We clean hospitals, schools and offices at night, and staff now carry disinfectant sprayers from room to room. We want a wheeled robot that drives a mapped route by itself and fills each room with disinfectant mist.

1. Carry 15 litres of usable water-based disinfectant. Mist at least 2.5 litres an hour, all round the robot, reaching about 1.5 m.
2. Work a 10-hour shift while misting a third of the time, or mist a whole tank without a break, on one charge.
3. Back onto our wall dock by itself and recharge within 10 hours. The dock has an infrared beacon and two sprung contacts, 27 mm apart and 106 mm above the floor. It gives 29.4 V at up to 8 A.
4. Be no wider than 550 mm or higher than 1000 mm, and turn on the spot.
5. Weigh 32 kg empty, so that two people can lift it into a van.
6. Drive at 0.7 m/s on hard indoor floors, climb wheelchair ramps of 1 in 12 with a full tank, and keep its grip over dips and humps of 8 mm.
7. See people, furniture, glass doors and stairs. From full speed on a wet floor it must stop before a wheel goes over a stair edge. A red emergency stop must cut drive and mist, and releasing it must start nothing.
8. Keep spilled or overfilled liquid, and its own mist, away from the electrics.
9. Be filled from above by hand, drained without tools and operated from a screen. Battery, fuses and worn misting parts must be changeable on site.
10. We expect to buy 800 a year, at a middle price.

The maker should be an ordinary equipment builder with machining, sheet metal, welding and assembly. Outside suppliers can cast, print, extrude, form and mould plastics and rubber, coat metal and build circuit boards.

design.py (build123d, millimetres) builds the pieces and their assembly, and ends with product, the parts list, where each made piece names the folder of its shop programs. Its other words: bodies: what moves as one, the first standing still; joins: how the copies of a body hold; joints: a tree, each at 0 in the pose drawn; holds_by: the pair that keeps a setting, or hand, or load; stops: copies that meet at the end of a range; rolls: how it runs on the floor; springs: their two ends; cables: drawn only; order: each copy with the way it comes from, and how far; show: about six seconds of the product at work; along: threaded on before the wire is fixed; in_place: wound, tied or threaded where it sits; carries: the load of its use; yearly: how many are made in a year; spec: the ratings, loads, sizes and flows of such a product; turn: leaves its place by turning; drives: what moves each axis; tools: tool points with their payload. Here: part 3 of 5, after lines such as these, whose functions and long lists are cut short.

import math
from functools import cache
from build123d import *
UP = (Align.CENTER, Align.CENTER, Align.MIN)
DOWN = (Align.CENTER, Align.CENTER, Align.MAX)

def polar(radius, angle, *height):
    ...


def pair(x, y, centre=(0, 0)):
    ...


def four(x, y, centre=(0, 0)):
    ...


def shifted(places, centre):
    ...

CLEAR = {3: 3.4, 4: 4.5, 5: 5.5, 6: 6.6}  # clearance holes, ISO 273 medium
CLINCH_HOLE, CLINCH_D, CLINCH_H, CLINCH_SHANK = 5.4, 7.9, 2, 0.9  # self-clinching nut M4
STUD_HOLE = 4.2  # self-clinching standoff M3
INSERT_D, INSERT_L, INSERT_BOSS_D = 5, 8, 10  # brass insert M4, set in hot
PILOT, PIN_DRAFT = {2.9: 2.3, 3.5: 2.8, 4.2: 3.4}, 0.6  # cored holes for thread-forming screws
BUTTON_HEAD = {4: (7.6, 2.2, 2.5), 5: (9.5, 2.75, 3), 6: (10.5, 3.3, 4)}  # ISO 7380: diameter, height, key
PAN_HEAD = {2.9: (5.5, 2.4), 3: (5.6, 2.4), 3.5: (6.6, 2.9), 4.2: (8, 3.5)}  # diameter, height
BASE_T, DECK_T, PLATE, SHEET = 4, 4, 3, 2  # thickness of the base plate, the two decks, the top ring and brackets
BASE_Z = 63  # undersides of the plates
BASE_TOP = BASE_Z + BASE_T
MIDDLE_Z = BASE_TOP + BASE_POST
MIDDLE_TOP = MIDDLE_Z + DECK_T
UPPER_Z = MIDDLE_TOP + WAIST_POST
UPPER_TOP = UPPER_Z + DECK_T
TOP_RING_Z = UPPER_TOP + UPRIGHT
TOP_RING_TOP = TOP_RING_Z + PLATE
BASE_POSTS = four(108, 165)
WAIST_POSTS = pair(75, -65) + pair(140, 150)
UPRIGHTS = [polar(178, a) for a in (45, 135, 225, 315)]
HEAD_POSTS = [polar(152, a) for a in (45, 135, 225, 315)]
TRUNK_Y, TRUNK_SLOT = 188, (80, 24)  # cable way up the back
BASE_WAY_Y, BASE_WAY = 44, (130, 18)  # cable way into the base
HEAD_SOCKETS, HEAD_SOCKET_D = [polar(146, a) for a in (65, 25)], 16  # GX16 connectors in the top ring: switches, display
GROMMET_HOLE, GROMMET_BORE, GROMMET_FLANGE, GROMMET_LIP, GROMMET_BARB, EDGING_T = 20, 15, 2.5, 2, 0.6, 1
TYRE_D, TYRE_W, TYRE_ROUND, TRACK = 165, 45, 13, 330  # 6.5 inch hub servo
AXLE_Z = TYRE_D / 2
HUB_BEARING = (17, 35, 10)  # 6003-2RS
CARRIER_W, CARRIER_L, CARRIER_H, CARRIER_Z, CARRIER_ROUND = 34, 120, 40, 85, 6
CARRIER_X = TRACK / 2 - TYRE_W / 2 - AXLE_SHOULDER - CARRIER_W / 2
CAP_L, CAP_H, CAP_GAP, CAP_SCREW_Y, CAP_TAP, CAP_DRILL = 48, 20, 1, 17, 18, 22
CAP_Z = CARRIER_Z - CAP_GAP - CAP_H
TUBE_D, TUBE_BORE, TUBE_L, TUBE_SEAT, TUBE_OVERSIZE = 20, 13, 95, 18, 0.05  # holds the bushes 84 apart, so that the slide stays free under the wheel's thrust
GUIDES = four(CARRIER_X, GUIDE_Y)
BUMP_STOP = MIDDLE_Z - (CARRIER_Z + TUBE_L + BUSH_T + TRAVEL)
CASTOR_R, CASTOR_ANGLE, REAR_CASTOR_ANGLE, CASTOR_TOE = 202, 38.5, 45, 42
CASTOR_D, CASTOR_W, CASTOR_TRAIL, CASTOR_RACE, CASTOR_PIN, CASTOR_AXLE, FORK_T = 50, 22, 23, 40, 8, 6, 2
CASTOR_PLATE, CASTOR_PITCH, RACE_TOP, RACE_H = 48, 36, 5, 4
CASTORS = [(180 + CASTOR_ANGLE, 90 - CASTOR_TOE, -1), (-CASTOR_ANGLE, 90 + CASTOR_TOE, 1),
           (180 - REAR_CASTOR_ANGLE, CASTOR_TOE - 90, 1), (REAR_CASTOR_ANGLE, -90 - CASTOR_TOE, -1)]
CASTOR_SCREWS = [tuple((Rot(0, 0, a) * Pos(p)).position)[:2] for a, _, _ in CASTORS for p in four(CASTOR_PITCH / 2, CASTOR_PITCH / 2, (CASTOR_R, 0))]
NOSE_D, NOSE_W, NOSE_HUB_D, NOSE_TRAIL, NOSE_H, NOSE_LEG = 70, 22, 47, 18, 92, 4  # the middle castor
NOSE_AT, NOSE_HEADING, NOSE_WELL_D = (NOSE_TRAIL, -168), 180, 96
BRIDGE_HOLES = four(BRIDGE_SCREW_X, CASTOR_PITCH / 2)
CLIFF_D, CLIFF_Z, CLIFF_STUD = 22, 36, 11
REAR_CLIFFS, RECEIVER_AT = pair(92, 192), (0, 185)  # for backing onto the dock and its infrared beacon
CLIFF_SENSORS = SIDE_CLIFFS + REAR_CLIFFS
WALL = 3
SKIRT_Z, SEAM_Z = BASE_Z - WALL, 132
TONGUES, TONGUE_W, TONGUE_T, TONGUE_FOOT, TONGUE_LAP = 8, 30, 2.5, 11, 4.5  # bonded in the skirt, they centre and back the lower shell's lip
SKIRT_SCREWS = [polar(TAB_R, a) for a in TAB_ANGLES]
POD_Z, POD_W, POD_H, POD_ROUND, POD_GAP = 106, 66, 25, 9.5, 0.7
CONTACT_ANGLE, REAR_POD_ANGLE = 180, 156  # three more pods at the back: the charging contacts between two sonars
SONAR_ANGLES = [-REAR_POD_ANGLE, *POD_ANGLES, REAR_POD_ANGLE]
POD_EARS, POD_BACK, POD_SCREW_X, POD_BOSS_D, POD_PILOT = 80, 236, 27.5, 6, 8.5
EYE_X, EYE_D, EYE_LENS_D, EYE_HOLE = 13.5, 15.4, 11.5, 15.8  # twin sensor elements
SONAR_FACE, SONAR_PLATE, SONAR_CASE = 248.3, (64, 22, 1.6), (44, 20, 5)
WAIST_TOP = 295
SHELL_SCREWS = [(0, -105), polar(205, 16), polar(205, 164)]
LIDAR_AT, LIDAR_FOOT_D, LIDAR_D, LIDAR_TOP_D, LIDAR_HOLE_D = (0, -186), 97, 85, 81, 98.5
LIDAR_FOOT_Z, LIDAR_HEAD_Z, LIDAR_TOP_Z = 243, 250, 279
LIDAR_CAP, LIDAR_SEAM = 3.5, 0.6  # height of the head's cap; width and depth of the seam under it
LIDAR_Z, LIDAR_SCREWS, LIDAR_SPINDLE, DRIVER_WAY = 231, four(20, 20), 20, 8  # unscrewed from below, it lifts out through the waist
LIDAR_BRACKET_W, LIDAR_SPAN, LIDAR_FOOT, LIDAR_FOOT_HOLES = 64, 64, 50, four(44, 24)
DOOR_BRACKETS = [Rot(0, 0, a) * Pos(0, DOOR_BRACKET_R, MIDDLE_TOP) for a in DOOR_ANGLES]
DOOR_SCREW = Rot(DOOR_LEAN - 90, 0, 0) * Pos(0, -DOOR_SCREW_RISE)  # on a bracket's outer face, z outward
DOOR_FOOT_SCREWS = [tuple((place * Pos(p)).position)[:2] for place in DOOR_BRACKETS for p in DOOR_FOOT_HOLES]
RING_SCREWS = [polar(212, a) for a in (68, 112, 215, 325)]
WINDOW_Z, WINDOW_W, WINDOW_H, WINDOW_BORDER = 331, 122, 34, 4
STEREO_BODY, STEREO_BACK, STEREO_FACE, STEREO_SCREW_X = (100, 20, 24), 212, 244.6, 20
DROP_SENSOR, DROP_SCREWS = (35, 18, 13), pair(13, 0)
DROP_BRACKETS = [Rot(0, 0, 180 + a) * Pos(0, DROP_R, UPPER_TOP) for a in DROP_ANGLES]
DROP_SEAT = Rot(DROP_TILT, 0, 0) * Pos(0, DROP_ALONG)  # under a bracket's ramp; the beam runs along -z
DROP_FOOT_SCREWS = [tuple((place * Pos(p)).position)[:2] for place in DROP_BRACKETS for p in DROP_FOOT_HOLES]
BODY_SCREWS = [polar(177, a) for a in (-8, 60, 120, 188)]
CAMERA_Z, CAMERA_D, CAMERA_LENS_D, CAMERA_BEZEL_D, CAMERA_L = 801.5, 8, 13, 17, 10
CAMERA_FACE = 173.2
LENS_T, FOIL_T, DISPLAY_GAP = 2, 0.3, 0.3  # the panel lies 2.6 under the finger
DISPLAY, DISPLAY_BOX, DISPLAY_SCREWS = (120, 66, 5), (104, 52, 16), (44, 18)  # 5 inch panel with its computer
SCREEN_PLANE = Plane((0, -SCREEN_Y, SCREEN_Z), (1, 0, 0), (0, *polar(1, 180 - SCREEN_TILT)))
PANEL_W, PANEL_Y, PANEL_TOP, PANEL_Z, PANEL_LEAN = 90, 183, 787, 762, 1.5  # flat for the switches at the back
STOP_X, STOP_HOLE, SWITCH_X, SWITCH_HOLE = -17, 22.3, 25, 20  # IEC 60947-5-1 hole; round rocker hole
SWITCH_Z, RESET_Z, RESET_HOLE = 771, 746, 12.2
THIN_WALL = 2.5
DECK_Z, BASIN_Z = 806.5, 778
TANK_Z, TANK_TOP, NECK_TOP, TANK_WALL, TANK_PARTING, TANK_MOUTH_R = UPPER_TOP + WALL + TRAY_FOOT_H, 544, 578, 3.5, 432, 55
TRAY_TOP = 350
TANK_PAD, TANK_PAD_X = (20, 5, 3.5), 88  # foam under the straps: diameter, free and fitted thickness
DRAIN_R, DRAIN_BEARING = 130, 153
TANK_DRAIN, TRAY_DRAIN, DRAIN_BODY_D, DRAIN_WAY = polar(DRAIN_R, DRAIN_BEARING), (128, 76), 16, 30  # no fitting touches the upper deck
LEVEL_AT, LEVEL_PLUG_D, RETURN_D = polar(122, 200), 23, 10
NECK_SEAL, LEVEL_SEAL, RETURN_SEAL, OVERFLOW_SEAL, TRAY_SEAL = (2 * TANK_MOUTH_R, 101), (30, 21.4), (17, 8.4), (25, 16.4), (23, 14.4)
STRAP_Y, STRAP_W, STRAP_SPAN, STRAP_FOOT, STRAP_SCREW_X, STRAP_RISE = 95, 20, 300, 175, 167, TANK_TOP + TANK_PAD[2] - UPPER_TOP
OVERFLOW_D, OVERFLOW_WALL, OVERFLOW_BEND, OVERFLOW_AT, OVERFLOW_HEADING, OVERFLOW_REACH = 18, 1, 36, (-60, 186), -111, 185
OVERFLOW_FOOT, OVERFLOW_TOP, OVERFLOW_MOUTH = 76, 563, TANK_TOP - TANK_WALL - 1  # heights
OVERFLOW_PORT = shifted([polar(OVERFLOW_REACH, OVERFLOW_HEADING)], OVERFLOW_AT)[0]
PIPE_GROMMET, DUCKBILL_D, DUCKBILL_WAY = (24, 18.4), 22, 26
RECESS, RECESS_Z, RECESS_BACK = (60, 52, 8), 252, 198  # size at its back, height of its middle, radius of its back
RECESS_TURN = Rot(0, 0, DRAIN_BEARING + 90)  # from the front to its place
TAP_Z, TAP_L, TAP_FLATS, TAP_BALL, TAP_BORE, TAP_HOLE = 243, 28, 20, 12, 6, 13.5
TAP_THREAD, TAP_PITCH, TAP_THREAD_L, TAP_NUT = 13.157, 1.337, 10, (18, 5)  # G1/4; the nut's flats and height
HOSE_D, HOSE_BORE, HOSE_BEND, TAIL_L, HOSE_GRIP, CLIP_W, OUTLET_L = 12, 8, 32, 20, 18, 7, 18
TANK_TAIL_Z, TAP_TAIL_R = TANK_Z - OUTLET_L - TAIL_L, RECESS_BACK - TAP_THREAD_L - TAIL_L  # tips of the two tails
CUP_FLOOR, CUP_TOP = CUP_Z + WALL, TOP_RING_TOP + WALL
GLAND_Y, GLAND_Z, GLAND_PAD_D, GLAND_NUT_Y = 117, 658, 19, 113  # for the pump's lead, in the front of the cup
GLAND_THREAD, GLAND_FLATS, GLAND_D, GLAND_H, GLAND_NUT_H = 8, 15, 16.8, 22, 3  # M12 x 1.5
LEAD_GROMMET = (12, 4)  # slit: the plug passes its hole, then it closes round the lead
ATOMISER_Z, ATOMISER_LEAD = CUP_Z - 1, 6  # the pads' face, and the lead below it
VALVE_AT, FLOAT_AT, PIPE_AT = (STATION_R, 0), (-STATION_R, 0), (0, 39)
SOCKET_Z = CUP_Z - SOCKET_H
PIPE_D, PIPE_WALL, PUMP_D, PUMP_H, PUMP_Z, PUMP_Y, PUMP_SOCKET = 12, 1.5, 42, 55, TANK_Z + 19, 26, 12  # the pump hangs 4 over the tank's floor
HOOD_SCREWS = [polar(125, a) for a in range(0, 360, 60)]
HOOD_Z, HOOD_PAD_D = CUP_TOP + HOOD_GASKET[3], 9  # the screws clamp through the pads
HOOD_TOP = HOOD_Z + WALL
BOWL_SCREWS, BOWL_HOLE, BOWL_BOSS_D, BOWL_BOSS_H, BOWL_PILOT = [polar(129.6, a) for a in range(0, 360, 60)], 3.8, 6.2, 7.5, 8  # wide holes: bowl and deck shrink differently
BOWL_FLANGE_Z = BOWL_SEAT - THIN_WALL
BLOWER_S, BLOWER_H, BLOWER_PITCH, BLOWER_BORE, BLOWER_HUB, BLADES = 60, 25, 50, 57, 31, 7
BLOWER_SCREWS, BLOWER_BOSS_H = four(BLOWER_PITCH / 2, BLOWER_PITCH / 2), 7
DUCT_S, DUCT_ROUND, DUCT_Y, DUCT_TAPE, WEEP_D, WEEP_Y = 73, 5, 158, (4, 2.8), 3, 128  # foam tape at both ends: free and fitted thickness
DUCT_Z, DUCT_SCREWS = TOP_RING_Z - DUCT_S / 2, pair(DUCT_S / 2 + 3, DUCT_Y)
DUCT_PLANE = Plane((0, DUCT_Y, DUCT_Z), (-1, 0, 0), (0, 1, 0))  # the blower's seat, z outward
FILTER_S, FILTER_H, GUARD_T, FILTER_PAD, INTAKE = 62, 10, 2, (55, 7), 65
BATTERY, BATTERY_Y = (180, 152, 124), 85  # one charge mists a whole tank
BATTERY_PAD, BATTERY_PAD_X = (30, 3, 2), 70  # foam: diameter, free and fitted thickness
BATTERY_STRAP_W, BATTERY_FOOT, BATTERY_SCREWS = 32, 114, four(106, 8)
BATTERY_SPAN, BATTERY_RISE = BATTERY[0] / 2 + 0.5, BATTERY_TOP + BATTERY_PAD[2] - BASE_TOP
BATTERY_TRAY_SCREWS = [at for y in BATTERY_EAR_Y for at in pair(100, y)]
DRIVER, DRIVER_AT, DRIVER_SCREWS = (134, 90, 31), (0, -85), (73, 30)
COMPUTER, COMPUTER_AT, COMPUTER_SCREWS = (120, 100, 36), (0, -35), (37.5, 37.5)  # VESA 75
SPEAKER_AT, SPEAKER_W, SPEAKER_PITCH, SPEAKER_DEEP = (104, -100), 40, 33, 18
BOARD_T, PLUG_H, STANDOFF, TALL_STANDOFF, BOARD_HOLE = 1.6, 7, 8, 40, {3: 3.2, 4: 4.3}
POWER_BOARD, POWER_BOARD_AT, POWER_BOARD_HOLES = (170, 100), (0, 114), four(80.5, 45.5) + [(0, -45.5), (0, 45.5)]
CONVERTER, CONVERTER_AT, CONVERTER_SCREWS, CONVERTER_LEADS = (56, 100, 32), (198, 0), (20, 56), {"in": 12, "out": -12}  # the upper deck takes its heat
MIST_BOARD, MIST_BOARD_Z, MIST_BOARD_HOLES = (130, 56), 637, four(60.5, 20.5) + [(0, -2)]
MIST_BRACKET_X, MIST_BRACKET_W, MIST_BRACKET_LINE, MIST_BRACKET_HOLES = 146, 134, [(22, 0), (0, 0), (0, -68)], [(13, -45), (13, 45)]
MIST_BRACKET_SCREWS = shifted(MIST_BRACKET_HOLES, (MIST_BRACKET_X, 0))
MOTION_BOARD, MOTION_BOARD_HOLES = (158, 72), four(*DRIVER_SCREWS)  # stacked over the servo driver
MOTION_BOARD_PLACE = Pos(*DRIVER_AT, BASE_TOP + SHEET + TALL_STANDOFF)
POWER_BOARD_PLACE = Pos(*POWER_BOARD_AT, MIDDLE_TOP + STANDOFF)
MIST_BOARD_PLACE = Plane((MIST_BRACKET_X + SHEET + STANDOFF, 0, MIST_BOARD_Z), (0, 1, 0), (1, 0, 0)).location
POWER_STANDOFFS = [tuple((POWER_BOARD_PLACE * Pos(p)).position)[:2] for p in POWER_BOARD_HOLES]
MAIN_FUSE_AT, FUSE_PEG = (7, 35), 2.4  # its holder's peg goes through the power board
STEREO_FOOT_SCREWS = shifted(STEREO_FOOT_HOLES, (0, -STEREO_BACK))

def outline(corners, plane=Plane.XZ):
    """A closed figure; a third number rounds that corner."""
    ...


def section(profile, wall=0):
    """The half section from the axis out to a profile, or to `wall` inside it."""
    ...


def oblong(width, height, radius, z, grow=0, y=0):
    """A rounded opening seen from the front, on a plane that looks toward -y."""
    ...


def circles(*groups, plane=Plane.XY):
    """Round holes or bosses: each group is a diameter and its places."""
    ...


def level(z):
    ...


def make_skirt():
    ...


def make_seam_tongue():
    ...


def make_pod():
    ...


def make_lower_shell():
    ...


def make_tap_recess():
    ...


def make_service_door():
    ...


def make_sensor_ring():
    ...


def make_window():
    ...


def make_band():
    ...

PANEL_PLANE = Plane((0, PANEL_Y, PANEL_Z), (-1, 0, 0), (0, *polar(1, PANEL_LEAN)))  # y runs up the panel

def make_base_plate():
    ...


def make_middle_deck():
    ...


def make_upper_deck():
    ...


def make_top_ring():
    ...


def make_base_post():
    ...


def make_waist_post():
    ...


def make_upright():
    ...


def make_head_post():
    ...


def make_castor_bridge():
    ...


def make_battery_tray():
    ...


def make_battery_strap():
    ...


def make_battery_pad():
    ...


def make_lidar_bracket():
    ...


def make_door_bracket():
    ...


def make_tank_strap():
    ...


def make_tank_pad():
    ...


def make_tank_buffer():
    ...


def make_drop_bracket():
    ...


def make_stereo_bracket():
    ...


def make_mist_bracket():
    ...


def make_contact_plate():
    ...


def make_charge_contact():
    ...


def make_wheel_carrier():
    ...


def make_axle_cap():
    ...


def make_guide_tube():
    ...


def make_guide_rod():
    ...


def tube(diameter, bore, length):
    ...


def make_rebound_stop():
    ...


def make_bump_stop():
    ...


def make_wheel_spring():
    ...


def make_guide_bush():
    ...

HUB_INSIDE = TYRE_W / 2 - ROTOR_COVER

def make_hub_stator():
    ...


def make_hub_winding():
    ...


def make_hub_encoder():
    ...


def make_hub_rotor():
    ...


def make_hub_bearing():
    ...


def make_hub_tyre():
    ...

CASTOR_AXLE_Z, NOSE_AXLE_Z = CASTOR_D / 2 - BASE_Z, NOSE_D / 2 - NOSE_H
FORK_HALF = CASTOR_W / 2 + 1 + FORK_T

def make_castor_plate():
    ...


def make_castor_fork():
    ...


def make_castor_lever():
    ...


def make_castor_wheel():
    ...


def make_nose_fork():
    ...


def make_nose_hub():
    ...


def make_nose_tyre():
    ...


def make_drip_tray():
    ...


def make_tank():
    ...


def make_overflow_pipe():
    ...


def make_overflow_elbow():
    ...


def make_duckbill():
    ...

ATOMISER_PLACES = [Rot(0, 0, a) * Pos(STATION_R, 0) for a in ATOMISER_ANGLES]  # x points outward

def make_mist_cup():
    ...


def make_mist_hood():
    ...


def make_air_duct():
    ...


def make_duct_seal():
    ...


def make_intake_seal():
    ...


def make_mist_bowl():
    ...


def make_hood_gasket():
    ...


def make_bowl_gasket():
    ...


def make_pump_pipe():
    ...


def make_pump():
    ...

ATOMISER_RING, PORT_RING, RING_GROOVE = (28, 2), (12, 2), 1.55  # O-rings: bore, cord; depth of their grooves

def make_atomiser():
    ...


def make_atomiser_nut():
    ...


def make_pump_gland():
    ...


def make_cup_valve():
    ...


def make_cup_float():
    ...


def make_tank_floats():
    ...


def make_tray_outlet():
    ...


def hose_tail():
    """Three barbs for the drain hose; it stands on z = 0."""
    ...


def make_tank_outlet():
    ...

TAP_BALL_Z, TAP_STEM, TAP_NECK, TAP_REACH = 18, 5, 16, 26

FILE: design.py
def make_drain_tap():
    with BuildPart() as tap:
        with BuildSketch():
            RegularPolygon(TAP_FLATS / 2, 6, major_radius=False)
        extrude(amount=TAP_L)
        Cylinder(TAP_THREAD / 2, TAP_THREAD_L, align=DOWN)
        with Locations(Pos(0, 0, TAP_L), Location((0, 0, -TAP_THREAD_L), (180, 0, 0))):
            add(hose_tail())
        with Locations(Location((0, 0, TAP_BALL_Z), (-90, 0, 0))):
            Cylinder(TAP_STEM, TAP_NECK, align=UP)
            Cylinder(TAP_STEM / 2 + 0.05, TAP_NECK, align=UP, mode=Mode.SUBTRACT)
            Sphere(TAP_BALL / 2 + 0.05, mode=Mode.SUBTRACT)
        Hole(TAP_BORE / 2)
    return tap.part


def make_tap_handle():
    with BuildPart() as handle:
        Sphere(TAP_BALL / 2)
        Cylinder(TAP_STEM / 2, TAP_NECK + 1, align=UP)
        with BuildSketch(level(TAP_NECK + 0.2)):
            Circle(TAP_STEM)
            SlotOverall(TAP_REACH, 5.5)
        extrude(amount=TAP_REACH - TAP_NECK)
        Cylinder(TAP_BORE / 2, TAP_BALL, rotation=(0, 90, 0), mode=Mode.SUBTRACT)
    return handle.part


def make_drain_hose():
    top, knee = TANK_TAIL_Z + HOSE_GRIP, TAP_Z + HOSE_BEND
    with BuildPart() as hose:  # x is the radius from the robot's axis
        with BuildLine(Plane.XZ) as path:
            Line((DRAIN_R, top), (DRAIN_R, knee))
            TangentArc((DRAIN_R, knee), (DRAIN_R + HOSE_BEND, TAP_Z), tangent=(0, -1))
            Line((DRAIN_R + HOSE_BEND, TAP_Z), (TAP_TAIL_R + HOSE_GRIP, TAP_Z))
        with BuildSketch(level(top)):
            with Locations((DRAIN_R, 0)):
                Circle(HOSE_D / 2)
                Circle(HOSE_BORE / 2, mode=Mode.SUBTRACT)
        sweep(path=path.wire())
    return hose.part


def make_hose_clip():
    with BuildPart() as clip:
        Cylinder(HOSE_D / 2 + 0.4, CLIP_W, align=UP)
        with Locations((0, HOSE_D / 2 + 1, 0)):
            Box(4, 4, CLIP_W, align=UP)  # the ear, pinched shut
        Hole(HOSE_D / 2 - 0.25)
    return clip.part


def make_blower_frame():
    with BuildPart() as frame:
        with BuildSketch():
            RectangleRounded(BLOWER_S, BLOWER_S, 4)
            Circle(BLOWER_BORE / 2, mode=Mode.SUBTRACT)
        extrude(amount=BLOWER_H)
        extrude(circles((4.3, BLOWER_SCREWS)), BLOWER_H, mode=Mode.SUBTRACT)
        Cylinder(BLOWER_HUB / 2, 3, align=UP)
        with PolarLocations(BLOWER_HUB / 2 + 6, 3):
            Box(16, 3.5, 3, align=UP)
        Cylinder(1.5, 15, align=UP)
    return frame.part


def make_blower_rotor():
    with BuildPart() as rotor:
        with PolarLocations(BLOWER_HUB / 2 + 4, BLADES):
            with Locations(Location((0, 0, BLOWER_H / 2 + 1.5), (50, 0, 0))):
                Box(16, 20, 1.2)
        Cylinder(BLOWER_BORE / 2 - 0.8, BLOWER_H, align=UP, mode=Mode.INTERSECT)
        with Locations((0, 0, 3.2)):
            Cylinder(BLOWER_HUB / 2, BLOWER_H - 4, align=UP)
        Cylinder(1.55, 15.2, align=UP, mode=Mode.SUBTRACT)
    return rotor.part

def make_filter_guard():
    with BuildPart() as guard:
        with BuildSketch():
            RectangleRounded(BLOWER_S, BLOWER_S, 4)
            Circle(FILTER_PAD[0] / 2 - 1, mode=Mode.SUBTRACT)
            with PolarLocations(0, 4, angular_range=180):
                Rectangle(FILTER_PAD[0], 2)
        extrude(amount=GUARD_T)
        extrude(circles((4.3, BLOWER_SCREWS)), GUARD_T, mode=Mode.SUBTRACT)
    return guard.part


def make_filter_pad():
    with BuildPart() as pad:
        Cylinder(FILTER_PAD[0] / 2, FILTER_PAD[1], align=UP)
    return pad.part


def make_filter_cover():
    with BuildPart() as cover:  # clips over the guard, and comes off through the intake
        with BuildSketch():
            RectangleRounded(FILTER_S, FILTER_S, 5)
        extrude(amount=FILTER_H)
        with BuildSketch():
            RectangleRounded(BLOWER_S, BLOWER_S, 4)
        extrude(amount=GUARD_T + FILTER_PAD[1], mode=Mode.SUBTRACT)
        with BuildSketch():
            with GridLocations(13, 13, 4, 4):
                Rectangle(11, 11)
            Circle(FILTER_PAD[0] / 2 - 1, mode=Mode.INTERSECT)
        extrude(amount=FILTER_H, mode=Mode.SUBTRACT)
    return cover.part


# ---------------------------------------------------------------- sensors and electrics

def make_lidar_base():
    head = LIDAR_HEAD_Z - LIDAR_Z
    with BuildPart() as base:
        revolve(section([(LIDAR_FOOT_D / 2, 0), (LIDAR_FOOT_D / 2, LIDAR_FOOT_Z - LIDAR_Z, 1.5), (LIDAR_D / 2 + 0.5, head), (LIDAR_SPINDLE / 2, head), (LIDAR_SPINDLE / 2, head + 12)]), Axis.Z)
        extrude(circles((3, LIDAR_SCREWS)), 6, mode=Mode.SUBTRACT)
        with Locations((0, LIDAR_FOOT_D / 2, LIDAR_PORT_Z)):  # socket
            Box(14, 8, 6, mode=Mode.SUBTRACT)
    return base.part


def make_lidar_head():
    high = LIDAR_TOP_Z - LIDAR_HEAD_Z
    with BuildPart() as head:
        revolve(section([(LIDAR_SPINDLE / 2 + 0.05, 0.2), (LIDAR_D / 2, 0.2, 0.5), (LIDAR_TOP_D / 2, high - 1, 1.5), (0, high)]), Axis.Z)
        Cylinder(LIDAR_SPINDLE / 2 + 0.05, 12.2, align=UP, mode=Mode.SUBTRACT)
        with Locations((0, 0, high - LIDAR_CAP - LIDAR_SEAM)):
            add(tube(LIDAR_D, LIDAR_TOP_D - LIDAR_SEAM, LIDAR_SEAM), mode=Mode.SUBTRACT)
        extrude(circles((12, pair(11, high / 2)), plane=Plane.XZ.offset(-LIDAR_TOP_D / 2 + 7)), -12, mode=Mode.SUBTRACT)  # sender and receiver
    return head.part


def make_sonar():
    back = Plane.XZ.offset(POD_BACK)
    with BuildPart() as sonar:
        extrude(oblong(*SONAR_PLATE[:2], 4, POD_Z, y=-POD_BACK), -SONAR_PLATE[2])
        extrude(oblong(*SONAR_CASE[:2], 3, POD_Z, y=-POD_BACK), -SONAR_PLATE[2] - SONAR_CASE[2])
        extrude(circles((CLEAR[3], pair(POD_SCREW_X, POD_Z)), plane=back), -SONAR_PLATE[2], mode=Mode.SUBTRACT)
        extrude(circles((EYE_LENS_D, pair(EYE_X, POD_Z)), plane=back), SONAR_FACE - POD_BACK - 0.2)
        fillet(sonar.edges().group_by(Axis.Y)[0], 2)
    return sonar.part


def eye_ring(length, diameter=EYE_D, bore=EYE_LENS_D):
    """The bright can round a sensor element; its face is z = 0."""
    with BuildPart() as ring:
        revolve(outline([(bore / 2, -length), (diameter / 2, -length), (diameter / 2, 0, 0.6), (bore / 2, 0, 0.4)]), Axis.Z)
    return ring.part


def make_stereo_camera():
    width, deep, high = STEREO_BODY
    back = Plane.XZ.offset(STEREO_BACK)
    with BuildPart() as camera:
        extrude(oblong(width, high, 8, WINDOW_Z, y=-STEREO_BACK), deep)
        extrude(circles((EYE_LENS_D, pair(EYE_X, WINDOW_Z)), plane=back), STEREO_FACE - STEREO_BACK - 0.2)
        fillet(camera.edges().group_by(Axis.Y)[0], 2.5)
        extrude(circles((3, pair(STEREO_SCREW_X, WINDOW_Z)), plane=back), 6, mode=Mode.SUBTRACT)
    return camera.part


def make_head_camera():
    with BuildPart() as camera:  # its shoulder is z = 0
        Cylinder(CAMERA_D / 2, CAMERA_L, align=DOWN)
        revolve(section([(CAMERA_LENS_D / 2, 0), (CAMERA_LENS_D / 2, 0.9), (3, 1.5), (2.4, 0.6), (0, 1)]), Axis.Z)
    return camera.part


def sensor_stub():
    with BuildPart() as stub:
        Cylinder(CLIFF_D / 2, BASE_Z - CLIFF_Z, align=DOWN)
        fillet(stub.edges().sort_by(Axis.Z)[0], 4)
        Cylinder(6, CLIFF_STUD, align=UP)
    return stub.part


def make_cliff_sensor():
    with BuildPart() as sensor:
        add(sensor_stub())
        extrude(circles((4, pair(3, 0)), plane=level(CLIFF_Z - BASE_Z)), 1.5, mode=Mode.SUBTRACT)
    return sensor.part


def make_dock_receiver():
    with BuildPart() as receiver:  # two eyes look back, side by side
        add(sensor_stub())
        extrude(circles((5, pair(3.5, CLIFF_Z + 10 - BASE_Z)), plane=Plane.XZ.offset(-5)), -CLIFF_D, mode=Mode.SUBTRACT)
    return receiver.part


def make_drop_sensor():
    with BuildPart() as sensor:  # its back is z = 0
        Box(*DROP_SENSOR, align=DOWN)
        fillet(sensor.edges().filter_by(Axis.Z), 2)
        extrude(circles((9, pair(6, 0)), plane=level(-DROP_SENSOR[2])), 1, mode=Mode.SUBTRACT)
        extrude(circles((3, DROP_SCREWS)), -6, mode=Mode.SUBTRACT)
    return sensor.part


def make_display():
    with BuildPart() as display:
        Box(*DISPLAY_BOX, align=UP)
        with Locations((0, 0, DISPLAY_BOX[2])):
            Box(*DISPLAY, align=UP)
        extrude(circles((3, four(*DISPLAY_SCREWS))), 6, mode=Mode.SUBTRACT)
    return display.part


def make_battery():
    with BuildPart() as battery:
        Box(*BATTERY, align=UP)
        fillet(battery.edges(), 4)
    return battery.part


def finned_case(size, fins):
    with BuildPart() as case:
        Box(*size, align=UP)
        with Locations((0, 0, size[2])):
            with GridLocations(8, 0, fins, 1):
                Box(5, size[1], 5, align=DOWN, mode=Mode.SUBTRACT)
    return case.part


DRIVER_PORTS = {"left": -55, "plus": -20, "minus": -12, "bus": 20, "right": 55}  # places along the back
COMPUTER_PORTS = {"motion": -46, "supply": -24, "stereo": -10, "screen": 0, "speaker": 52}
PORT_Z, LIDAR_PORT_Z, PORT = 18, 5, (7.5, 4, 9)


def make_servo_driver():
    with BuildPart() as driver:
        add(finned_case(DRIVER, 15))
        with BuildSketch():
            RectangleRounded(2 * DRIVER_SCREWS[0] + 10, DRIVER[1], 3)
        extrude(amount=SHEET)
        extrude(circles((CLEAR[4], four(*DRIVER_SCREWS))), SHEET, mode=Mode.SUBTRACT)
        with Locations(*[(x, DRIVER[1] / 2 + PORT[1] / 2, PORT_Z) for x in DRIVER_PORTS.values()]):
            Box(*PORT)
    return driver.part


def make_mist_converter():
    with BuildPart() as converter:  # potted; its four leads come out of its back end
        add(finned_case(CONVERTER, 6))
        with BuildSketch():
            RectangleRounded(CONVERTER[0] - 6, 2 * CONVERTER_SCREWS[1] + 10, 3)
        extrude(amount=SHEET)
        extrude(circles((CLEAR[3], four(*CONVERTER_SCREWS))), SHEET, mode=Mode.SUBTRACT)
    return converter.part


def make_computer():
    with BuildPart() as computer:
        add(finned_case(COMPUTER, 13))
        extrude(circles((4, four(*COMPUTER_SCREWS))), 7, mode=Mode.SUBTRACT)
        with Locations(*[(x, COMPUTER[1] / 2 + PORT[1] / 2, PORT_Z) for x in COMPUTER_PORTS.values()]):
            Box(*PORT)
        with Locations((0, -COMPUTER[1] / 2 - PORT[1] / 2, PORT_Z)):  # for the lidar
            Box(*PORT)
        with Locations((0, -COMPUTER[1] / 2 + 10, COMPUTER[2] - 6)):  # Wi-Fi and 4G aerial
            Cylinder(4, 40, align=UP)
    return computer.part


def make_speaker():
    r = SPEAKER_W / 2
    with BuildPart() as speaker:  # it faces down
        with BuildSketch():
            RectangleRounded(SPEAKER_W, SPEAKER_W, 3.5)
        extrude(amount=1)
        revolve(section([(r - 1.5, 1), (r - 6, 10), (r - 6, SPEAKER_DEEP)]), Axis.Z)
        Cone(r - 3, 5, 6, align=UP, mode=Mode.SUBTRACT)
        extrude(circles((CLEAR[3], four(SPEAKER_PITCH / 2, SPEAKER_PITCH / 2))), 1, mode=Mode.SUBTRACT)
    return speaker.part


def board(size, holes, screw=3):
    with BuildPart() as laminate:
        with BuildSketch():
            RectangleRounded(*size, 3)
        extrude(amount=BOARD_T)
        extrude(circles((BOARD_HOLE[screw], holes)), BOARD_T, mode=Mode.SUBTRACT)
    return laminate.part


def make_power_board():
    with BuildPart() as laminate:
        add(board(POWER_BOARD, POWER_BOARD_HOLES))
        extrude(circles((FUSE_PEG, [MAIN_FUSE_AT])), BOARD_T, mode=Mode.SUBTRACT)
    return laminate.part


def make_motion_board():
    return board(MOTION_BOARD, MOTION_BOARD_HOLES, 4)


def make_mist_board():
    return board(MIST_BOARD, MIST_BOARD_HOLES)


# Switches: the panel's front is z = 0
STOP_D22, STOP_COLLAR, STOP_COLLAR_H, STOP_HEAD, STOP_RISE, STOP_TRAVEL, STOP_DEEP, STOP_THREAD = 22, 29.5, 11, 40, 39, 5, 47, 13


def make_stop_body():
    with BuildPart() as body:
        Cylinder(STOP_COLLAR / 2, STOP_COLLAR_H, align=UP)
        fillet(body.edges().group_by(Axis.Z)[-1], 1.2)
        Cylinder(STOP_D22 / 2, STOP_THREAD, align=DOWN)
        with Locations((0, 0, STOP_COLLAR_H)):
            Cylinder(9.15, STOP_TRAVEL + 1, align=DOWN, mode=Mode.SUBTRACT)
    return body.part


def make_stop_head():
    with BuildPart() as head:
        revolve(section([(9, STOP_COLLAR_H - 1), (9, STOP_RISE - 19), (STOP_HEAD / 2, STOP_RISE - 19, 1.5), (STOP_HEAD / 2, STOP_RISE, 9.5), (0, STOP_RISE)]), Axis.Z)
    return head.part


def make_stop_nut():
    with BuildPart() as nut:
        add(tube(STOP_COLLAR - 0.5, STOP_D22, 6))
        with PolarLocations(STOP_COLLAR / 2, 12):
            Hole(1.5)
    return nut.part


def make_stop_contacts():
    with BuildPart() as contacts:
        with Locations((0, 0, -STOP_THREAD)):
            Box(STOP_COLLAR, STOP_COLLAR, 6, align=DOWN)
            with GridLocations(10, 0, 2, 1):
                Box(9.7, 38, STOP_DEEP - STOP_THREAD, align=DOWN)
    return contacts.part


def make_main_switch():
    r = SWITCH_HOLE / 2 - 0.15
    with BuildPart() as body:
        Cylinder(r + 1.65, 2, align=UP)
        fillet(body.edges().group_by(Axis.Z)[-1], 1)
        Cylinder(r, 14, align=DOWN)
        extrude(outline([(-r - 0.7, -WALL - 0.1), (r + 0.7, -WALL - 0.1), (r - 0.5, -13), (0.5 - r, -13)]), 2.5, both=True)  # sprung wings
        Sphere(8.5, mode=Mode.SUBTRACT)
        with Locations((0, -3.5, -14), (0, 3.5, -14)):
            Box(4.8, 0.8, 8, align=DOWN)
    return body.part


def make_main_rocker():
    with BuildPart() as rocker:
        Sphere(8.3)
        extrude(outline([(-10, 1.8), (0, 1.8), (10, 5.4), (10, 10), (-10, 10)], Plane.YZ), 10, both=True, mode=Mode.SUBTRACT)
    return rocker.part


RESET_D, RESET_BUTTON_D, RESET_THREAD, RESET_DEEP, RESET_TAB = 12, 9, 11, 16, 5


def make_reset_body():
    with BuildPart() as body:
        Cylinder(RESET_D / 2 + 1, 1.5, align=UP)
        chamfer(body.edges().sort_by(Axis.Z)[-1], 0.6)
        Cylinder(RESET_D / 2, RESET_THREAD, align=DOWN)
        Cylinder(RESET_D / 2 - 1, RESET_DEEP, align=DOWN)
        with Locations(*[(x, y, -RESET_DEEP) for x, y in pair(2.5, 0)]):
            Box(0.5, 2.2, RESET_TAB, align=DOWN)
        add(make_reset_button(), mode=Mode.SUBTRACT)
    return body.part


def make_reset_button():
    with BuildPart() as button:
        revolve(section([(RESET_BUTTON_D / 2 + 0.5, -3), (RESET_BUTTON_D / 2 + 0.5, -2), (RESET_BUTTON_D / 2, -2), (RESET_BUTTON_D / 2, 1.8, 0.25), (0, 1.8)]), Axis.Z)
    return button.part


# GX16 connectors: the panel's underside is z = 0
SOCKET_FRONT, SOCKET_BACK, SOCKET_BORE, PLUG_L = 11.5, 12, 13.2, 40


def make_head_socket():
    with BuildPart() as socket:
        Cylinder(HEAD_SOCKET_D / 2, SOCKET_FRONT, align=UP)
        chamfer(socket.edges().sort_by(Axis.Z)[-1], 0.4)
        Cylinder(SOCKET_BORE / 2, SOCKET_FRONT, align=UP, mode=Mode.SUBTRACT)
        Cylinder(HEAD_SOCKET_D / 2 + 1.5, 2.5, align=DOWN)
        Cylinder(SOCKET_BORE / 2, SOCKET_BACK, align=DOWN)  # insert and solder cups
    return socket.part


def make_head_plug():
    ring, sleeve = PLATE + 3, SOCKET_BORE / 2 - 0.15
    with BuildPart() as plug:
        revolve(section([(sleeve, 1), (sleeve, SOCKET_FRONT), (HEAD_SOCKET_D / 2, SOCKET_FRONT), (HEAD_SOCKET_D / 2, ring), (HEAD_SOCKET_D / 2 + 1.5, ring), (HEAD_SOCKET_D / 2 + 1.5, 15),
                         (HEAD_SOCKET_D / 2 + 0.5, 15), (HEAD_SOCKET_D / 2 + 0.5, PLUG_L - 11), (6, PLUG_L - 8), (6, PLUG_L)]), Axis.Z)
    return plug.part


# ---------------------------------------------------------------- standard parts

def socket_screw(d, length, head, key):
    with BuildPart() as screw:
        revolve(section([(d / 2 - 0.5, -length), (d / 2, 0.5 - length), (d / 2, 0), *head]), Axis.Z)
        with BuildSketch(level(head[-1][1])):
            RegularPolygon(key / 2, 6, major_radius=False)
        extrude(amount=-0.55 * head[-1][1], mode=Mode.SUBTRACT)
    return screw.part


@cache
def make_button_screw(d, length):
    across, high, key = BUTTON_HEAD[d]
    return socket_screw(d, length, [(across / 2, 0), (across / 2, 0.15 * high), (0.42 * across, 0.55 * high), (0.65 * key, high)], key)


def make_flange_screw(length):
    across, high, key = BUTTON_HEAD[6]
    return socket_screw(6, length, [(6.8, 0), (6.8, 1.2), (across / 2 - 0.5, 1.2), (0.65 * key, high)], key)


def make_thumb_screw(d, length):
    with BuildPart() as screw:
        revolve(section([(d / 2 - 0.4, -length), (d / 2, 0.4 - length), (d / 2, 0), (d, 0), (d, 6), (2 * d, 6, 0.4), (2 * d, 9.5, 0.4), (0, 9.5)]), Axis.Z)
    return screw.part


def make_cap_screw(d, length):
    return socket_screw(d, length, [(0.75 * d + 0.5, 0), (0.75 * d + 0.5, 0.9 * d), (0.75 * d, d)], d - 1)


@cache
def make_pan_screw(d, length):
    across, high = PAN_HEAD[d]
    tip = [(0.1 * d, -length), (d / 2, 0.8 * d - length)] if d in PILOT else [(d / 2 - 0.35, -length), (d / 2, 0.35 - length)]
    with BuildPart() as screw:
        revolve(section([*tip, (d / 2, 0), (across / 2, 0), (across / 2, 0.5 * high), (0.32 * across, high)]), Axis.Z)
        with Locations(Pos(0, 0, high), Location((0, 0, high), (0, 0, 90))):
            Box(0.5 * across, 0.2 * d, 0.55 * high, align=DOWN, mode=Mode.SUBTRACT)
    return screw.part


@cache
def make_standoff(d, length, flats, stud=0):
    with BuildPart() as standoff:
        with BuildSketch():
            RegularPolygon(flats / 2, 6, major_radius=False)
        extrude(amount=length)
        if stud:
            Cylinder(d / 2, stud, align=DOWN)
        else:
            Cylinder(d / 2, 2 * d, align=UP, mode=Mode.SUBTRACT)
        with Locations((0, 0, length)):
            Cylinder(d / 2, 2 * d, align=DOWN, mode=Mode.SUBTRACT)
    return standoff.part


def make_thin_nut(d, flats, high):
    with BuildPart() as nut:
        with BuildSketch():
            RegularPolygon(flats / 2, 6, major_radius=False)
        extrude(amount=high)
        Hole(d / 2)
    return nut.part


def make_clinch_nut():
    with BuildPart() as nut:
        Cylinder(CLINCH_D / 2, CLINCH_H, align=UP)
        Cylinder(CLINCH_HOLE / 2, CLINCH_SHANK, align=DOWN)
        Hole(2)
    return nut.part


def make_clinch_standoff():
    with BuildPart() as standoff:  # its head is pressed flush into the sheet's back, which is z = 0
        Cylinder(STUD_HOLE / 2, SHEET + STANDOFF, align=UP)
        Hole(1.5)
    return standoff.part


def make_insert():
    with BuildPart() as insert:
        Cylinder(INSERT_D / 2, INSERT_L, align=DOWN)
        Hole(2)
    return insert.part


def make_grommet(hole, bore, panel, bead=0):
    """Pushed into a panel whose face is z = 0. A seal bears on a bead in its bore."""
    seat, lip, mouth, tip = hole / 2, hole / 2 + GROMMET_FLANGE, bore / 2 + bead, -panel - 3
    with BuildPart() as grommet:
        revolve(outline([(mouth, tip), (seat - 1, tip), (seat + GROMMET_BARB, -panel), (seat, -panel), (seat, 0), (lip, 0), (lip, GROMMET_LIP, 0.8), (mouth, GROMMET_LIP),
                         *[(mouth, 0), (bore / 2, 0.5 - panel / 2), (bore / 2, -0.5 - panel / 2), (mouth, -panel)] * bool(bead)]), Axis.Z)
    return grommet.part


def make_edging(length, width):
    """Lines a cable way in a deck whose face is z = 0."""
    with BuildPart() as edging:
        for grow, z, high in ((GROMMET_FLANGE, 0, EDGING_T), (0, -DECK_T, DECK_T), (GROMMET_BARB, -DECK_T - EDGING_T, EDGING_T)):
            with BuildSketch(level(z)):
                SlotOverall(length + 2 * grow, width + 2 * grow)
                SlotOverall(length - 2 * EDGING_T, width - 2 * EDGING_T, mode=Mode.SUBTRACT)
            extrude(amount=high)
        chamfer(edging.faces().sort_by(Axis.Z)[0].outer_wire().edges(), 0.8)
    return edging.part


def make_o_ring(bore, cord):
    with BuildPart() as ring:
        Torus((bore + cord) / 2, cord / 2)
    return ring.part


# ---------------------------------------------------------------- places

FLIP, TO_FRONT, TO_BACK = Rot(180, 0, 0), Rot(90, 0, 0), Rot(-90, 0, 0)
SIDES = {"left": -1, "right": 1}
WHEEL_PLACES = [Pos(s * TRACK / 2, 0, AXLE_Z) * Rot(0, 90 * s, 0) for s in SIDES.values()]
FORK_PLACES = [Pos(polar(CASTOR_R, a, BASE_Z)) * Rot(0, 0, heading) for a, heading, _ in CASTORS]
NOSE_PLACE = Pos(*NOSE_AT, NOSE_H) * Rot(0, 0, NOSE_HEADING)
NOSE_WHEEL_PLACE = NOSE_PLACE * Pos(NOSE_TRAIL, 0, NOSE_AXLE_Z) * TO_BACK
STOP_PLACE, SWITCH_PLACE, RESET_PLACE = (PANEL_PLANE.location * Pos(-x, z - PANEL_Z) for x, z in ((STOP_X, PANEL_Z), (SWITCH_X, SWITCH_Z), (SWITCH_X, RESET_Z)))
CAMERA_PLACE = Pos(0, -CAMERA_FACE, CAMERA_Z) * TO_FRONT
FILTER_PLACE = DUCT_PLANE.location * Pos(0, 0, BLOWER_H)
TAP_PLACE = RECESS_TURN * Pos(0, -RECESS_BACK, TAP_Z) * TO_FRONT
HANDLE_PLACE = TAP_PLACE * Pos(0, 0, TAP_BALL_Z) * TO_BACK
OUTWARD = TAP_PLACE.z_axis.direction
LENS_PLACE = SCREEN_PLANE.offset(-LENS_T).location
TONGUE_ANGLES = [(k + 0.5) * 360 / TONGUES for k in range(TONGUES)]
SEAL_BEAD = 1.2


def above(places, z, piece):
    return [Pos(*place, z) * piece for place in places]


def below(places, z, piece):
    return [Pos(*place, z) * FLIP * piece for place in places]


if __name__ == "__main__":
    hub_stator, hub_winding, hub_encoder, hub_rotor = make_hub_stator(), make_hub_winding(), make_hub_encoder(), make_hub_rotor()
    hub_bearing, hub_tyre, bush = make_hub_bearing(), make_hub_tyre(), make_guide_bush()
    castor_plate, castor_fork, castor_lever, castor_wheel = make_castor_plate(), make_castor_fork(), make_castor_lever(), make_castor_wheel()
    pod, sonar, sonar_can, lens_ring, contact = make_pod(), make_sonar(), eye_ring(10), eye_ring(8), make_charge_contact()
    m3x6, m4x6, m4x8, m5x10, m6x16 = make_pan_screw(3, 6), make_button_screw(4, 6), make_button_screw(4, 8), make_button_screw(5, 10), make_flange_screw(16)
    small_tapper, tapper, board_standoff = make_pan_screw(2.9, 9.5), make_pan_screw(4.2, 13), make_standoff(3, STANDOFF, 5.5, 6)
    grommet, clinch_nut, thin_nut, port_ring = make_grommet(GROMMET_HOLE, GROMMET_BORE, DECK_T), make_clinch_nut(), make_thin_nut(12, 18, 6), make_o_ring(*PORT_RING)
    door_bracket, trunk_edging, ring_z = make_door_bracket(), make_edging(*TRUNK_SLOT), PORT_RING[1] / 2 - RING_GROOVE
    tongue, drop_bracket, drop_sensor, m4x10 = make_seam_tongue(), make_drop_bracket(), make_drop_sensor(), make_button_screw(4, 10)
    pipe_grommet, lead_grommet, head_socket, head_plug = make_grommet(*PIPE_GROMMET, DECK_T), make_grommet(*LEAD_GROMMET, WALL), make_head_socket(), make_head_plug()
    atomiser, atomiser_nut, atomiser_ring, hose_clip, clinch_standoff = make_atomiser(), make_atomiser_nut(), make_o_ring(*ATOMISER_RING), make_hose_clip(), make_clinch_standoff()
    rear_pod = Rot(0, 0, CONTACT_ANGLE) * Pos(0, SHEET - POD_BACK, POD_Z)
    assembly = Compound(children=[
        Pos(0, 0, BASE_Z) * make_base_plate(),  # Base plate-1
        *[Rot(0, 0, a) * Pos(CASTOR_R, 0, BASE_Z) * castor_plate for a, _, _ in CASTORS],  # Castor plate
        *[place * castor_fork for place in FORK_PLACES],  # Castor fork
        *[place * Pos(CASTOR_TRAIL, c[2] * (FORK_HALF + FORK_T / 2), CASTOR_AXLE_Z) * castor_lever for place, c in zip(FORK_PLACES, CASTORS)],  # Castor lever
        *[place * Pos(CASTOR_TRAIL, 0, CASTOR_AXLE_Z) * TO_FRONT * castor_wheel for place in FORK_PLACES],  # Castor wheel
        *above(CASTOR_SCREWS, BASE_TOP, m5x10),  # Castor screw
        Pos(*NOSE_AT, BASE_TOP) * make_castor_bridge(),  # Castor bridge-1
        Pos(*NOSE_AT, NOSE_H) * castor_plate,  # Nose plate-1
        NOSE_PLACE * make_nose_fork(),  # Nose fork-1
        NOSE_WHEEL_PLACE * make_nose_hub(),  # Nose hub-1
        NOSE_WHEEL_PLACE * make_nose_tyre(),  # Nose tyre-1
        *above(four(CASTOR_PITCH / 2, CASTOR_PITCH / 2, NOSE_AT), NOSE_H + PLATE, make_button_screw(5, 8)),  # Nose screw
        *above(shifted(BRIDGE_HOLES, NOSE_AT), BASE_TOP + PLATE, m4x8),  # Bridge screw
        *above(CLIFF_SENSORS, BASE_Z, make_cliff_sensor()),  # Cliff sensor
        *above(CLIFF_SENSORS, BASE_TOP, thin_nut),  # Cliff sensor nut
        Pos(*RECEIVER_AT, BASE_Z) * make_dock_receiver(),  # Dock receiver-1
        Pos(*RECEIVER_AT, BASE_TOP) * thin_nut,  # Receiver nut-1
        *[place * hub_stator for place in WHEEL_PLACES],  # Hub stator
        *[place * hub_winding for place in WHEEL_PLACES],  # Hub winding
        *[place * hub_encoder for place in WHEEL_PLACES],  # Hub encoder
        *[place * hub_rotor for place in WHEEL_PLACES],  # Hub rotor
        *[place * Pos(0, 0, z) * hub_bearing for place in WHEEL_PLACES for z in (-HUB_INSIDE + 0.1, HUB_INSIDE - HUB_BEARING[2])],  # Hub bearing
        *[place * hub_tyre for place in WHEEL_PLACES],  # Hub tyre
        *above(pair(CARRIER_X, 0), CARRIER_Z, make_wheel_carrier()),  # Wheel carrier
        *above(pair(CARRIER_X, 0), CAP_Z, make_axle_cap()),  # Axle cap
        *below(four(CARRIER_X, CAP_SCREW_Y), CAP_Z, make_cap_screw(6, 35)),  # Axle screw
        *above(GUIDES, CARRIER_Z, make_guide_tube()),  # Guide tube
        *above(GUIDES, CARRIER_Z + TUBE_L, bush),  # Upper bush
        *below(GUIDES, CARRIER_Z, bush),  # Lower bush
        *above(GUIDES, BASE_TOP, make_guide_rod()),  # Guide rod
        *above(GUIDES, BASE_TOP, make_rebound_stop()),  # Rebound stop
        *above(GUIDES, MIDDLE_Z - BUMP_STOP, make_bump_stop()),  # Bump stop
        *above(GUIDES, CARRIER_Z + CARRIER_H, make_wheel_spring()),  # Wheel spring
        *above(BASE_POSTS, BASE_TOP, make_base_post()),  # Base post
        *below(GUIDES + BASE_POSTS, BASE_Z, m6x16),  # Base screw
        Pos(0, BATTERY_Y, BASE_TOP) * make_battery_strap(),  # Battery strap-1
        *below(pair(BATTERY_PAD_X, BATTERY_Y), BASE_TOP + BATTERY_RISE, make_battery_pad()),  # Battery pad
        *above(shifted(BATTERY_SCREWS, (0, BATTERY_Y)), BASE_TOP + SHEET, m4x6),  # Battery strap screw

        Pos(0, BATTERY_Y, BASE_Z) * make_battery(),  # Battery-1
        Pos(0, BATTERY_Y, BASE_Z - SHEET) * make_battery_tray(),  # Battery tray-1
        *below(shifted(BATTERY_TRAY_SCREWS, (0, BATTERY_Y)), BASE_Z - SHEET, m4x6),  # Battery tray screw
        Pos(*DRIVER_AT, BASE_TOP) * make_servo_driver(),  # Servo driver-1
        *above(four(*DRIVER_SCREWS, DRIVER_AT), BASE_TOP + SHEET, make_standoff(4, TALL_STANDOFF, 7)),  # Driver standoff
        *below(four(*DRIVER_SCREWS, DRIVER_AT), BASE_Z, make_button_screw(4, 12)),  # Driver screw
        MOTION_BOARD_PLACE * make_motion_board(),  # Motion board-1
        *[MOTION_BOARD_PLACE * screw for screw in above(MOTION_BOARD_HOLES, BOARD_T, m4x8)],  # Motion board screw
        Pos(*SPEAKER_AT, BASE_TOP) * make_speaker(),  # Speaker-1
        *above(four(SPEAKER_PITCH / 2, SPEAKER_PITCH / 2, SPEAKER_AT), BASE_TOP + 1, m3x6),  # Speaker screw
        Pos(0, 0, MIDDLE_Z) * make_middle_deck(),  # Middle deck-1
        Pos(*TRAY_DRAIN, MIDDLE_TOP) * grommet,  # Drain grommet-1
        *[Pos(*OVERFLOW_AT, z) * pipe_grommet for z in (MIDDLE_TOP, UPPER_TOP)],  # Pipe grommet
        *[Pos(0, TRUNK_Y, z) * trunk_edging for z in (MIDDLE_TOP, UPPER_TOP)],  # Trunk edging
        Pos(0, BASE_WAY_Y, MIDDLE_TOP) * make_edging(*BASE_WAY),  # Base edging-1
        *above(GUIDES + BASE_POSTS, MIDDLE_TOP, m6x16),  # Middle deck screw
        *above(WAIST_POSTS, MIDDLE_TOP, make_waist_post()),  # Waist post
        *below(WAIST_POSTS, MIDDLE_Z, m6x16),  # Waist post screw
        Pos(*LIDAR_AT, MIDDLE_TOP) * make_lidar_bracket(),  # Lidar bracket-1
        *above(shifted(LIDAR_FOOT_HOLES, LIDAR_AT), MIDDLE_TOP + SHEET, m3x6),  # Lidar bracket screw
        Pos(*LIDAR_AT, LIDAR_Z) * make_lidar_base(),  # Lidar base-1
        Pos(*LIDAR_AT, LIDAR_HEAD_Z) * make_lidar_head(),  # Lidar head-1
        *below(shifted(LIDAR_SCREWS, LIDAR_AT), LIDAR_Z - SHEET, m3x6),  # Lidar screw
        Pos(*COMPUTER_AT, MIDDLE_TOP) * make_computer(),  # Computer-1
        *below(four(*COMPUTER_SCREWS, COMPUTER_AT), MIDDLE_Z, m4x10),  # Computer screw
        *above(POWER_STANDOFFS, MIDDLE_TOP, board_standoff),  # Power board standoff
        POWER_BOARD_PLACE * make_power_board(),  # Power board-1
        *above(POWER_STANDOFFS, MIDDLE_TOP + STANDOFF + BOARD_T, m3x6),  # Power board screw
        make_skirt(),  # Skirt-1
        *below(SKIRT_SCREWS, SKIRT_Z, m4x8),  # Skirt screw
        *[Rot(0, 0, a) * tongue for a in TONGUE_ANGLES],  # Seam tongue
        *[Rot(0, 0, a) * pod for a in (*SONAR_ANGLES, CONTACT_ANGLE)],  # Pod
        *[Rot(0, 0, a) * sonar for a in SONAR_ANGLES],  # Sonar
        *[Rot(0, 0, a) * Pos(x, -SONAR_FACE, z) * TO_FRONT * sonar_can for a in SONAR_ANGLES for x, z in pair(EYE_X, POD_Z)],  # Sonar can
        *[Rot(0, 0, a) * Pos(x, SONAR_PLATE[2] - POD_BACK, z) * TO_BACK * small_tapper for a in SONAR_ANGLES for x, z in pair(POD_SCREW_X, POD_Z)],  # Sonar screw
        rear_pod * TO_FRONT * make_contact_plate(),  # Contact plate-1
        *[rear_pod * Pos(x, -SHEET) * TO_FRONT * contact for x in (-EYE_X, EYE_X)],  # Charge contact
        *[rear_pod * Pos(x, 0) * TO_BACK * m4x8 for x in (-EYE_X, EYE_X)],  # Contact screw
        *[rear_pod * Pos(x, 0) * TO_BACK * small_tapper for x in (-POD_SCREW_X, POD_SCREW_X)],  # Contact plate screw
        make_lower_shell(),  # Lower shell-1
        RECESS_TURN * make_tap_recess(),  # Tap recess-1
        *[place * door_bracket for place in DOOR_BRACKETS],  # Door bracket
        *[place * DOOR_SCREW * Pos(0, 0, -PLATE) * FLIP * clinch_nut for place in DOOR_BRACKETS],  # Door nut
        *above(DOOR_FOOT_SCREWS, MIDDLE_TOP + PLATE, m3x6),  # Door bracket screw
        make_service_door(),  # Service door-1
        *[place * DOOR_SCREW * Pos(0, 0, WALL + 0.25) * m4x10 for place in DOOR_BRACKETS],  # Door screw
        *below(SHELL_SCREWS, WAIST_TOP - WALL, tapper),  # Shell screw
        make_sensor_ring(),  # Sensor ring-1
        make_window(),  # Window-1
        Pos(0, 0, UPPER_Z) * make_upper_deck(),  # Upper deck-1
        *below(four(STRAP_SCREW_X, STRAP_Y), UPPER_Z, clinch_nut),  # Upper deck nut
        *above(WAIST_POSTS, UPPER_TOP, m6x16),  # Upper deck screw
        *above(RING_SCREWS, UPPER_TOP, tapper),  # Sensor ring screw
        *above(UPRIGHTS, UPPER_TOP, make_upright()),  # Upright
        *below(UPRIGHTS, UPPER_Z, m6x16),  # Upright screw
        make_stereo_camera(),  # Stereo camera-1
        *[Pos(x, -STEREO_FACE, z) * TO_FRONT * lens_ring for x, z in pair(EYE_X, WINDOW_Z)],  # Stereo lens ring
        Pos(0, -STEREO_BACK, UPPER_TOP) * make_stereo_bracket(),  # Stereo bracket-1
        *[Pos(x, SHEET - STEREO_BACK, z) * TO_BACK * m3x6 for x, z in pair(STEREO_SCREW_X, WINDOW_Z)],  # Stereo screw
        *above(STEREO_FOOT_SCREWS, UPPER_TOP + SHEET, m3x6),  # Stereo bracket screw
        *[place * drop_bracket for place in DROP_BRACKETS],  # Drop bracket
        *[place * DROP_SEAT * drop_sensor for place in DROP_BRACKETS],  # Front cliff sensor
        *[place * DROP_SEAT * screw for place in DROP_BRACKETS for screw in above(DROP_SCREWS, SHEET, m3x6)],  # Drop sensor screw
        *above(DROP_FOOT_SCREWS, UPPER_TOP + SHEET, m3x6),  # Drop bracket screw
        Pos(*CONVERTER_AT, UPPER_TOP) * make_mist_converter(),  # Mist converter-1
        *above(four(*CONVERTER_SCREWS, CONVERTER_AT), UPPER_TOP + SHEET, m3x6),  # Converter screw
        make_drip_tray(),  # Drip tray-1
        Pos(*TRAY_DRAIN, UPPER_TOP) * make_tray_outlet(),  # Tray outlet-1
        Pos(*TANK_DRAIN, UPPER_TOP + WALL) * make_grommet(*TRAY_SEAL, WALL, SEAL_BEAD),  # Tray seal-1
        *above(UPRIGHTS, TRAY_TOP, make_tank_buffer()),  # Tank buffer
        make_tank(),  # Tank-1
        Pos(*TANK_DRAIN, TANK_Z) * make_tank_outlet(),  # Tank outlet-1
        Pos(0, 0, NECK_TOP) * make_grommet(*NECK_SEAL, TANK_WALL, SEAL_BEAD),  # Neck seal-1
        Pos(*VALVE_AT, TANK_TOP) * make_grommet(*RETURN_SEAL, TANK_WALL, SEAL_BEAD),  # Return seal-1
        Pos(*LEVEL_AT, TANK_TOP) * make_grommet(*LEVEL_SEAL, TANK_WALL, SEAL_BEAD),  # Level seal-1
        Pos(*LEVEL_AT, TANK_TOP) * make_tank_floats(),  # Tank floats-1
        Pos(*OVERFLOW_PORT, TANK_TOP) * make_grommet(*OVERFLOW_SEAL, TANK_WALL, SEAL_BEAD),  # Overflow seal-1
        Pos(OVERFLOW_AT) * Rot(0, 0, OVERFLOW_HEADING) * make_overflow_pipe(),  # Overflow pipe-1
        Pos(*OVERFLOW_PORT, TANK_TOP) * Rot(0, 0, OVERFLOW_HEADING) * make_overflow_elbow(),  # Overflow elbow-1
        Pos(*OVERFLOW_AT, OVERFLOW_FOOT) * make_duckbill(),  # Duckbill-1
        TAP_PLACE * make_drain_tap(),  # Drain tap-1
        HANDLE_PLACE * make_tap_handle(),  # Tap handle-1
        TAP_PLACE * Pos(0, 0, -THIN_WALL) * FLIP * make_thin_nut(TAP_THREAD, *TAP_NUT),  # Tap nut-1
        Rot(0, 0, DRAIN_BEARING) * make_drain_hose(),  # Drain hose-1
        Pos(*TANK_DRAIN, TANK_TAIL_Z + 4) * hose_clip,  # Hose clip-1
        TAP_PLACE * Pos(0, 0, TAP_TAIL_R + 4 - RECESS_BACK) * hose_clip,  # Hose clip-2
        *above([(0, -STRAP_Y), (0, STRAP_Y)], UPPER_TOP, make_tank_strap()),  # Tank strap
        *above(four(TANK_PAD_X, STRAP_Y), TANK_TOP, make_tank_pad()),  # Tank pad
        *above(four(STRAP_SCREW_X, STRAP_Y), UPPER_TOP + SHEET, m4x10),  # Tank strap screw
        Pos(0, 0, TOP_RING_Z) * make_top_ring(),  # Top ring-1
        *below(HOOD_SCREWS + BODY_SCREWS, TOP_RING_Z, clinch_nut),  # Top ring nut
        Pos(*HEAD_SOCKETS[0], TOP_RING_Z) * head_socket,  # Switch socket-1
        Pos(*HEAD_SOCKETS[1], TOP_RING_Z) * head_socket,  # Display socket-1
        *above(HEAD_SOCKETS, TOP_RING_TOP, make_thin_nut(HEAD_SOCKET_D, 18, 2)),  # Socket nut
        Pos(*HEAD_SOCKETS[0], TOP_RING_Z) * head_plug,  # Switch plug-1
        Pos(*HEAD_SOCKETS[1], TOP_RING_Z) * head_plug,  # Display plug-1
        *above(UPRIGHTS, TOP_RING_TOP, m6x16),  # Top ring screw
        *above(HEAD_POSTS, TOP_RING_TOP, make_head_post()),  # Head post
        *below(HEAD_POSTS, TOP_RING_Z, m6x16),  # Head post screw
        Pos(MIST_BRACKET_X, 0, TOP_RING_Z) * make_mist_bracket(),  # Mist bracket-1
        *below(MIST_BRACKET_SCREWS, TOP_RING_Z - SHEET, clinch_nut),  # Mist bracket nut
        *above(MIST_BRACKET_SCREWS, TOP_RING_TOP, m4x8),  # Mist bracket screw
        *[MIST_BOARD_PLACE * standoff for standoff in above(MIST_BOARD_HOLES, -SHEET - STANDOFF, clinch_standoff)],  # Mist board standoff
        MIST_BOARD_PLACE * make_mist_board(),  # Mist board-1
        *[MIST_BOARD_PLACE * screw for screw in above(MIST_BOARD_HOLES, BOARD_T, m3x6)],  # Mist board screw
        make_mist_cup(),  # Mist cup-1
        *[place * Pos(0, 0, ATOMISER_Z) * atomiser for place in ATOMISER_PLACES],  # Atomiser
        *[place * Pos(0, 0, ATOMISER_Z + ring_z) * atomiser_ring for place in ATOMISER_PLACES],  # Atomiser seal
        *[place * Pos(0, 0, CUP_FLOOR) * atomiser_nut for place in ATOMISER_PLACES],  # Atomiser nut
        Pos(*VALVE_AT, SOCKET_Z) * make_cup_valve(),  # Cup valve-1
        Pos(*FLOAT_AT, CUP_FLOOR) * make_cup_float(),  # Cup float-1
        Pos(*VALVE_AT, SOCKET_Z + ring_z) * port_ring,  # Valve seal-1
        Pos(*FLOAT_AT, CUP_FLOOR - ring_z) * port_ring,  # Float seal-1
        Pos(*PIPE_AT, PUMP_Z + PUMP_H) * make_pump_pipe(),  # Pump pipe-1
        Pos(0, PUMP_Y, PUMP_Z) * make_pump(),  # Pump-1
        Pos(0, -GLAND_Y, GLAND_Z) * TO_FRONT * make_pump_gland(),  # Pump gland-1
        Pos(0, -GLAND_NUT_Y, GLAND_Z) * TO_BACK * make_thin_nut(12, GLAND_FLATS, GLAND_NUT_H),  # Gland nut-1
        Pos(0, 0, HOOD_Z) * FLIP * make_hood_gasket(),  # Hood gasket-1
        make_mist_hood(),  # Mist hood-1
        *above(HOOD_SCREWS, HOOD_TOP, make_thumb_screw(4, 16)),  # Hood screw
        make_air_duct(),  # Air duct-1
        *above(DUCT_SCREWS, TOP_RING_TOP, tapper),  # Duct screw
        make_duct_seal(),  # Duct seal-1
        make_intake_seal(),  # Intake seal-1
        Pos(DUCT_S / 2 - 0.1, DUCT_Y + BLOWER_H / 2, DUCT_Z) * Rot(0, 90, 0) * lead_grommet,  # Blower grommet-1
        DUCT_PLANE.location * make_blower_frame(),  # Blower frame-1
        DUCT_PLANE.location * make_blower_rotor(),  # Blower rotor-1
        FILTER_PLACE * make_filter_guard(),  # Filter guard-1
        *[FILTER_PLACE * screw for screw in above(BLOWER_SCREWS, GUARD_T, make_pan_screw(3.5, 35))],  # Blower screw
        FILTER_PLACE * Pos(0, 0, GUARD_T) * make_filter_pad(),  # Filter pad-1
        FILTER_PLACE * make_filter_cover(),  # Filter cover-1
        make_mist_bowl(),  # Mist bowl-1
        Pos(0, 0, DECK_Z - THIN_WALL) * FLIP * make_bowl_gasket(),  # Bowl gasket-1
        *below(BOWL_SCREWS, BOWL_FLANGE_Z, small_tapper),  # Bowl screw
        make_band(),  # Band-1
        *above(BODY_SCREWS, TOP_RING_TOP, make_standoff(4, TALL_STANDOFF, 7, 8)),  # Body standoff
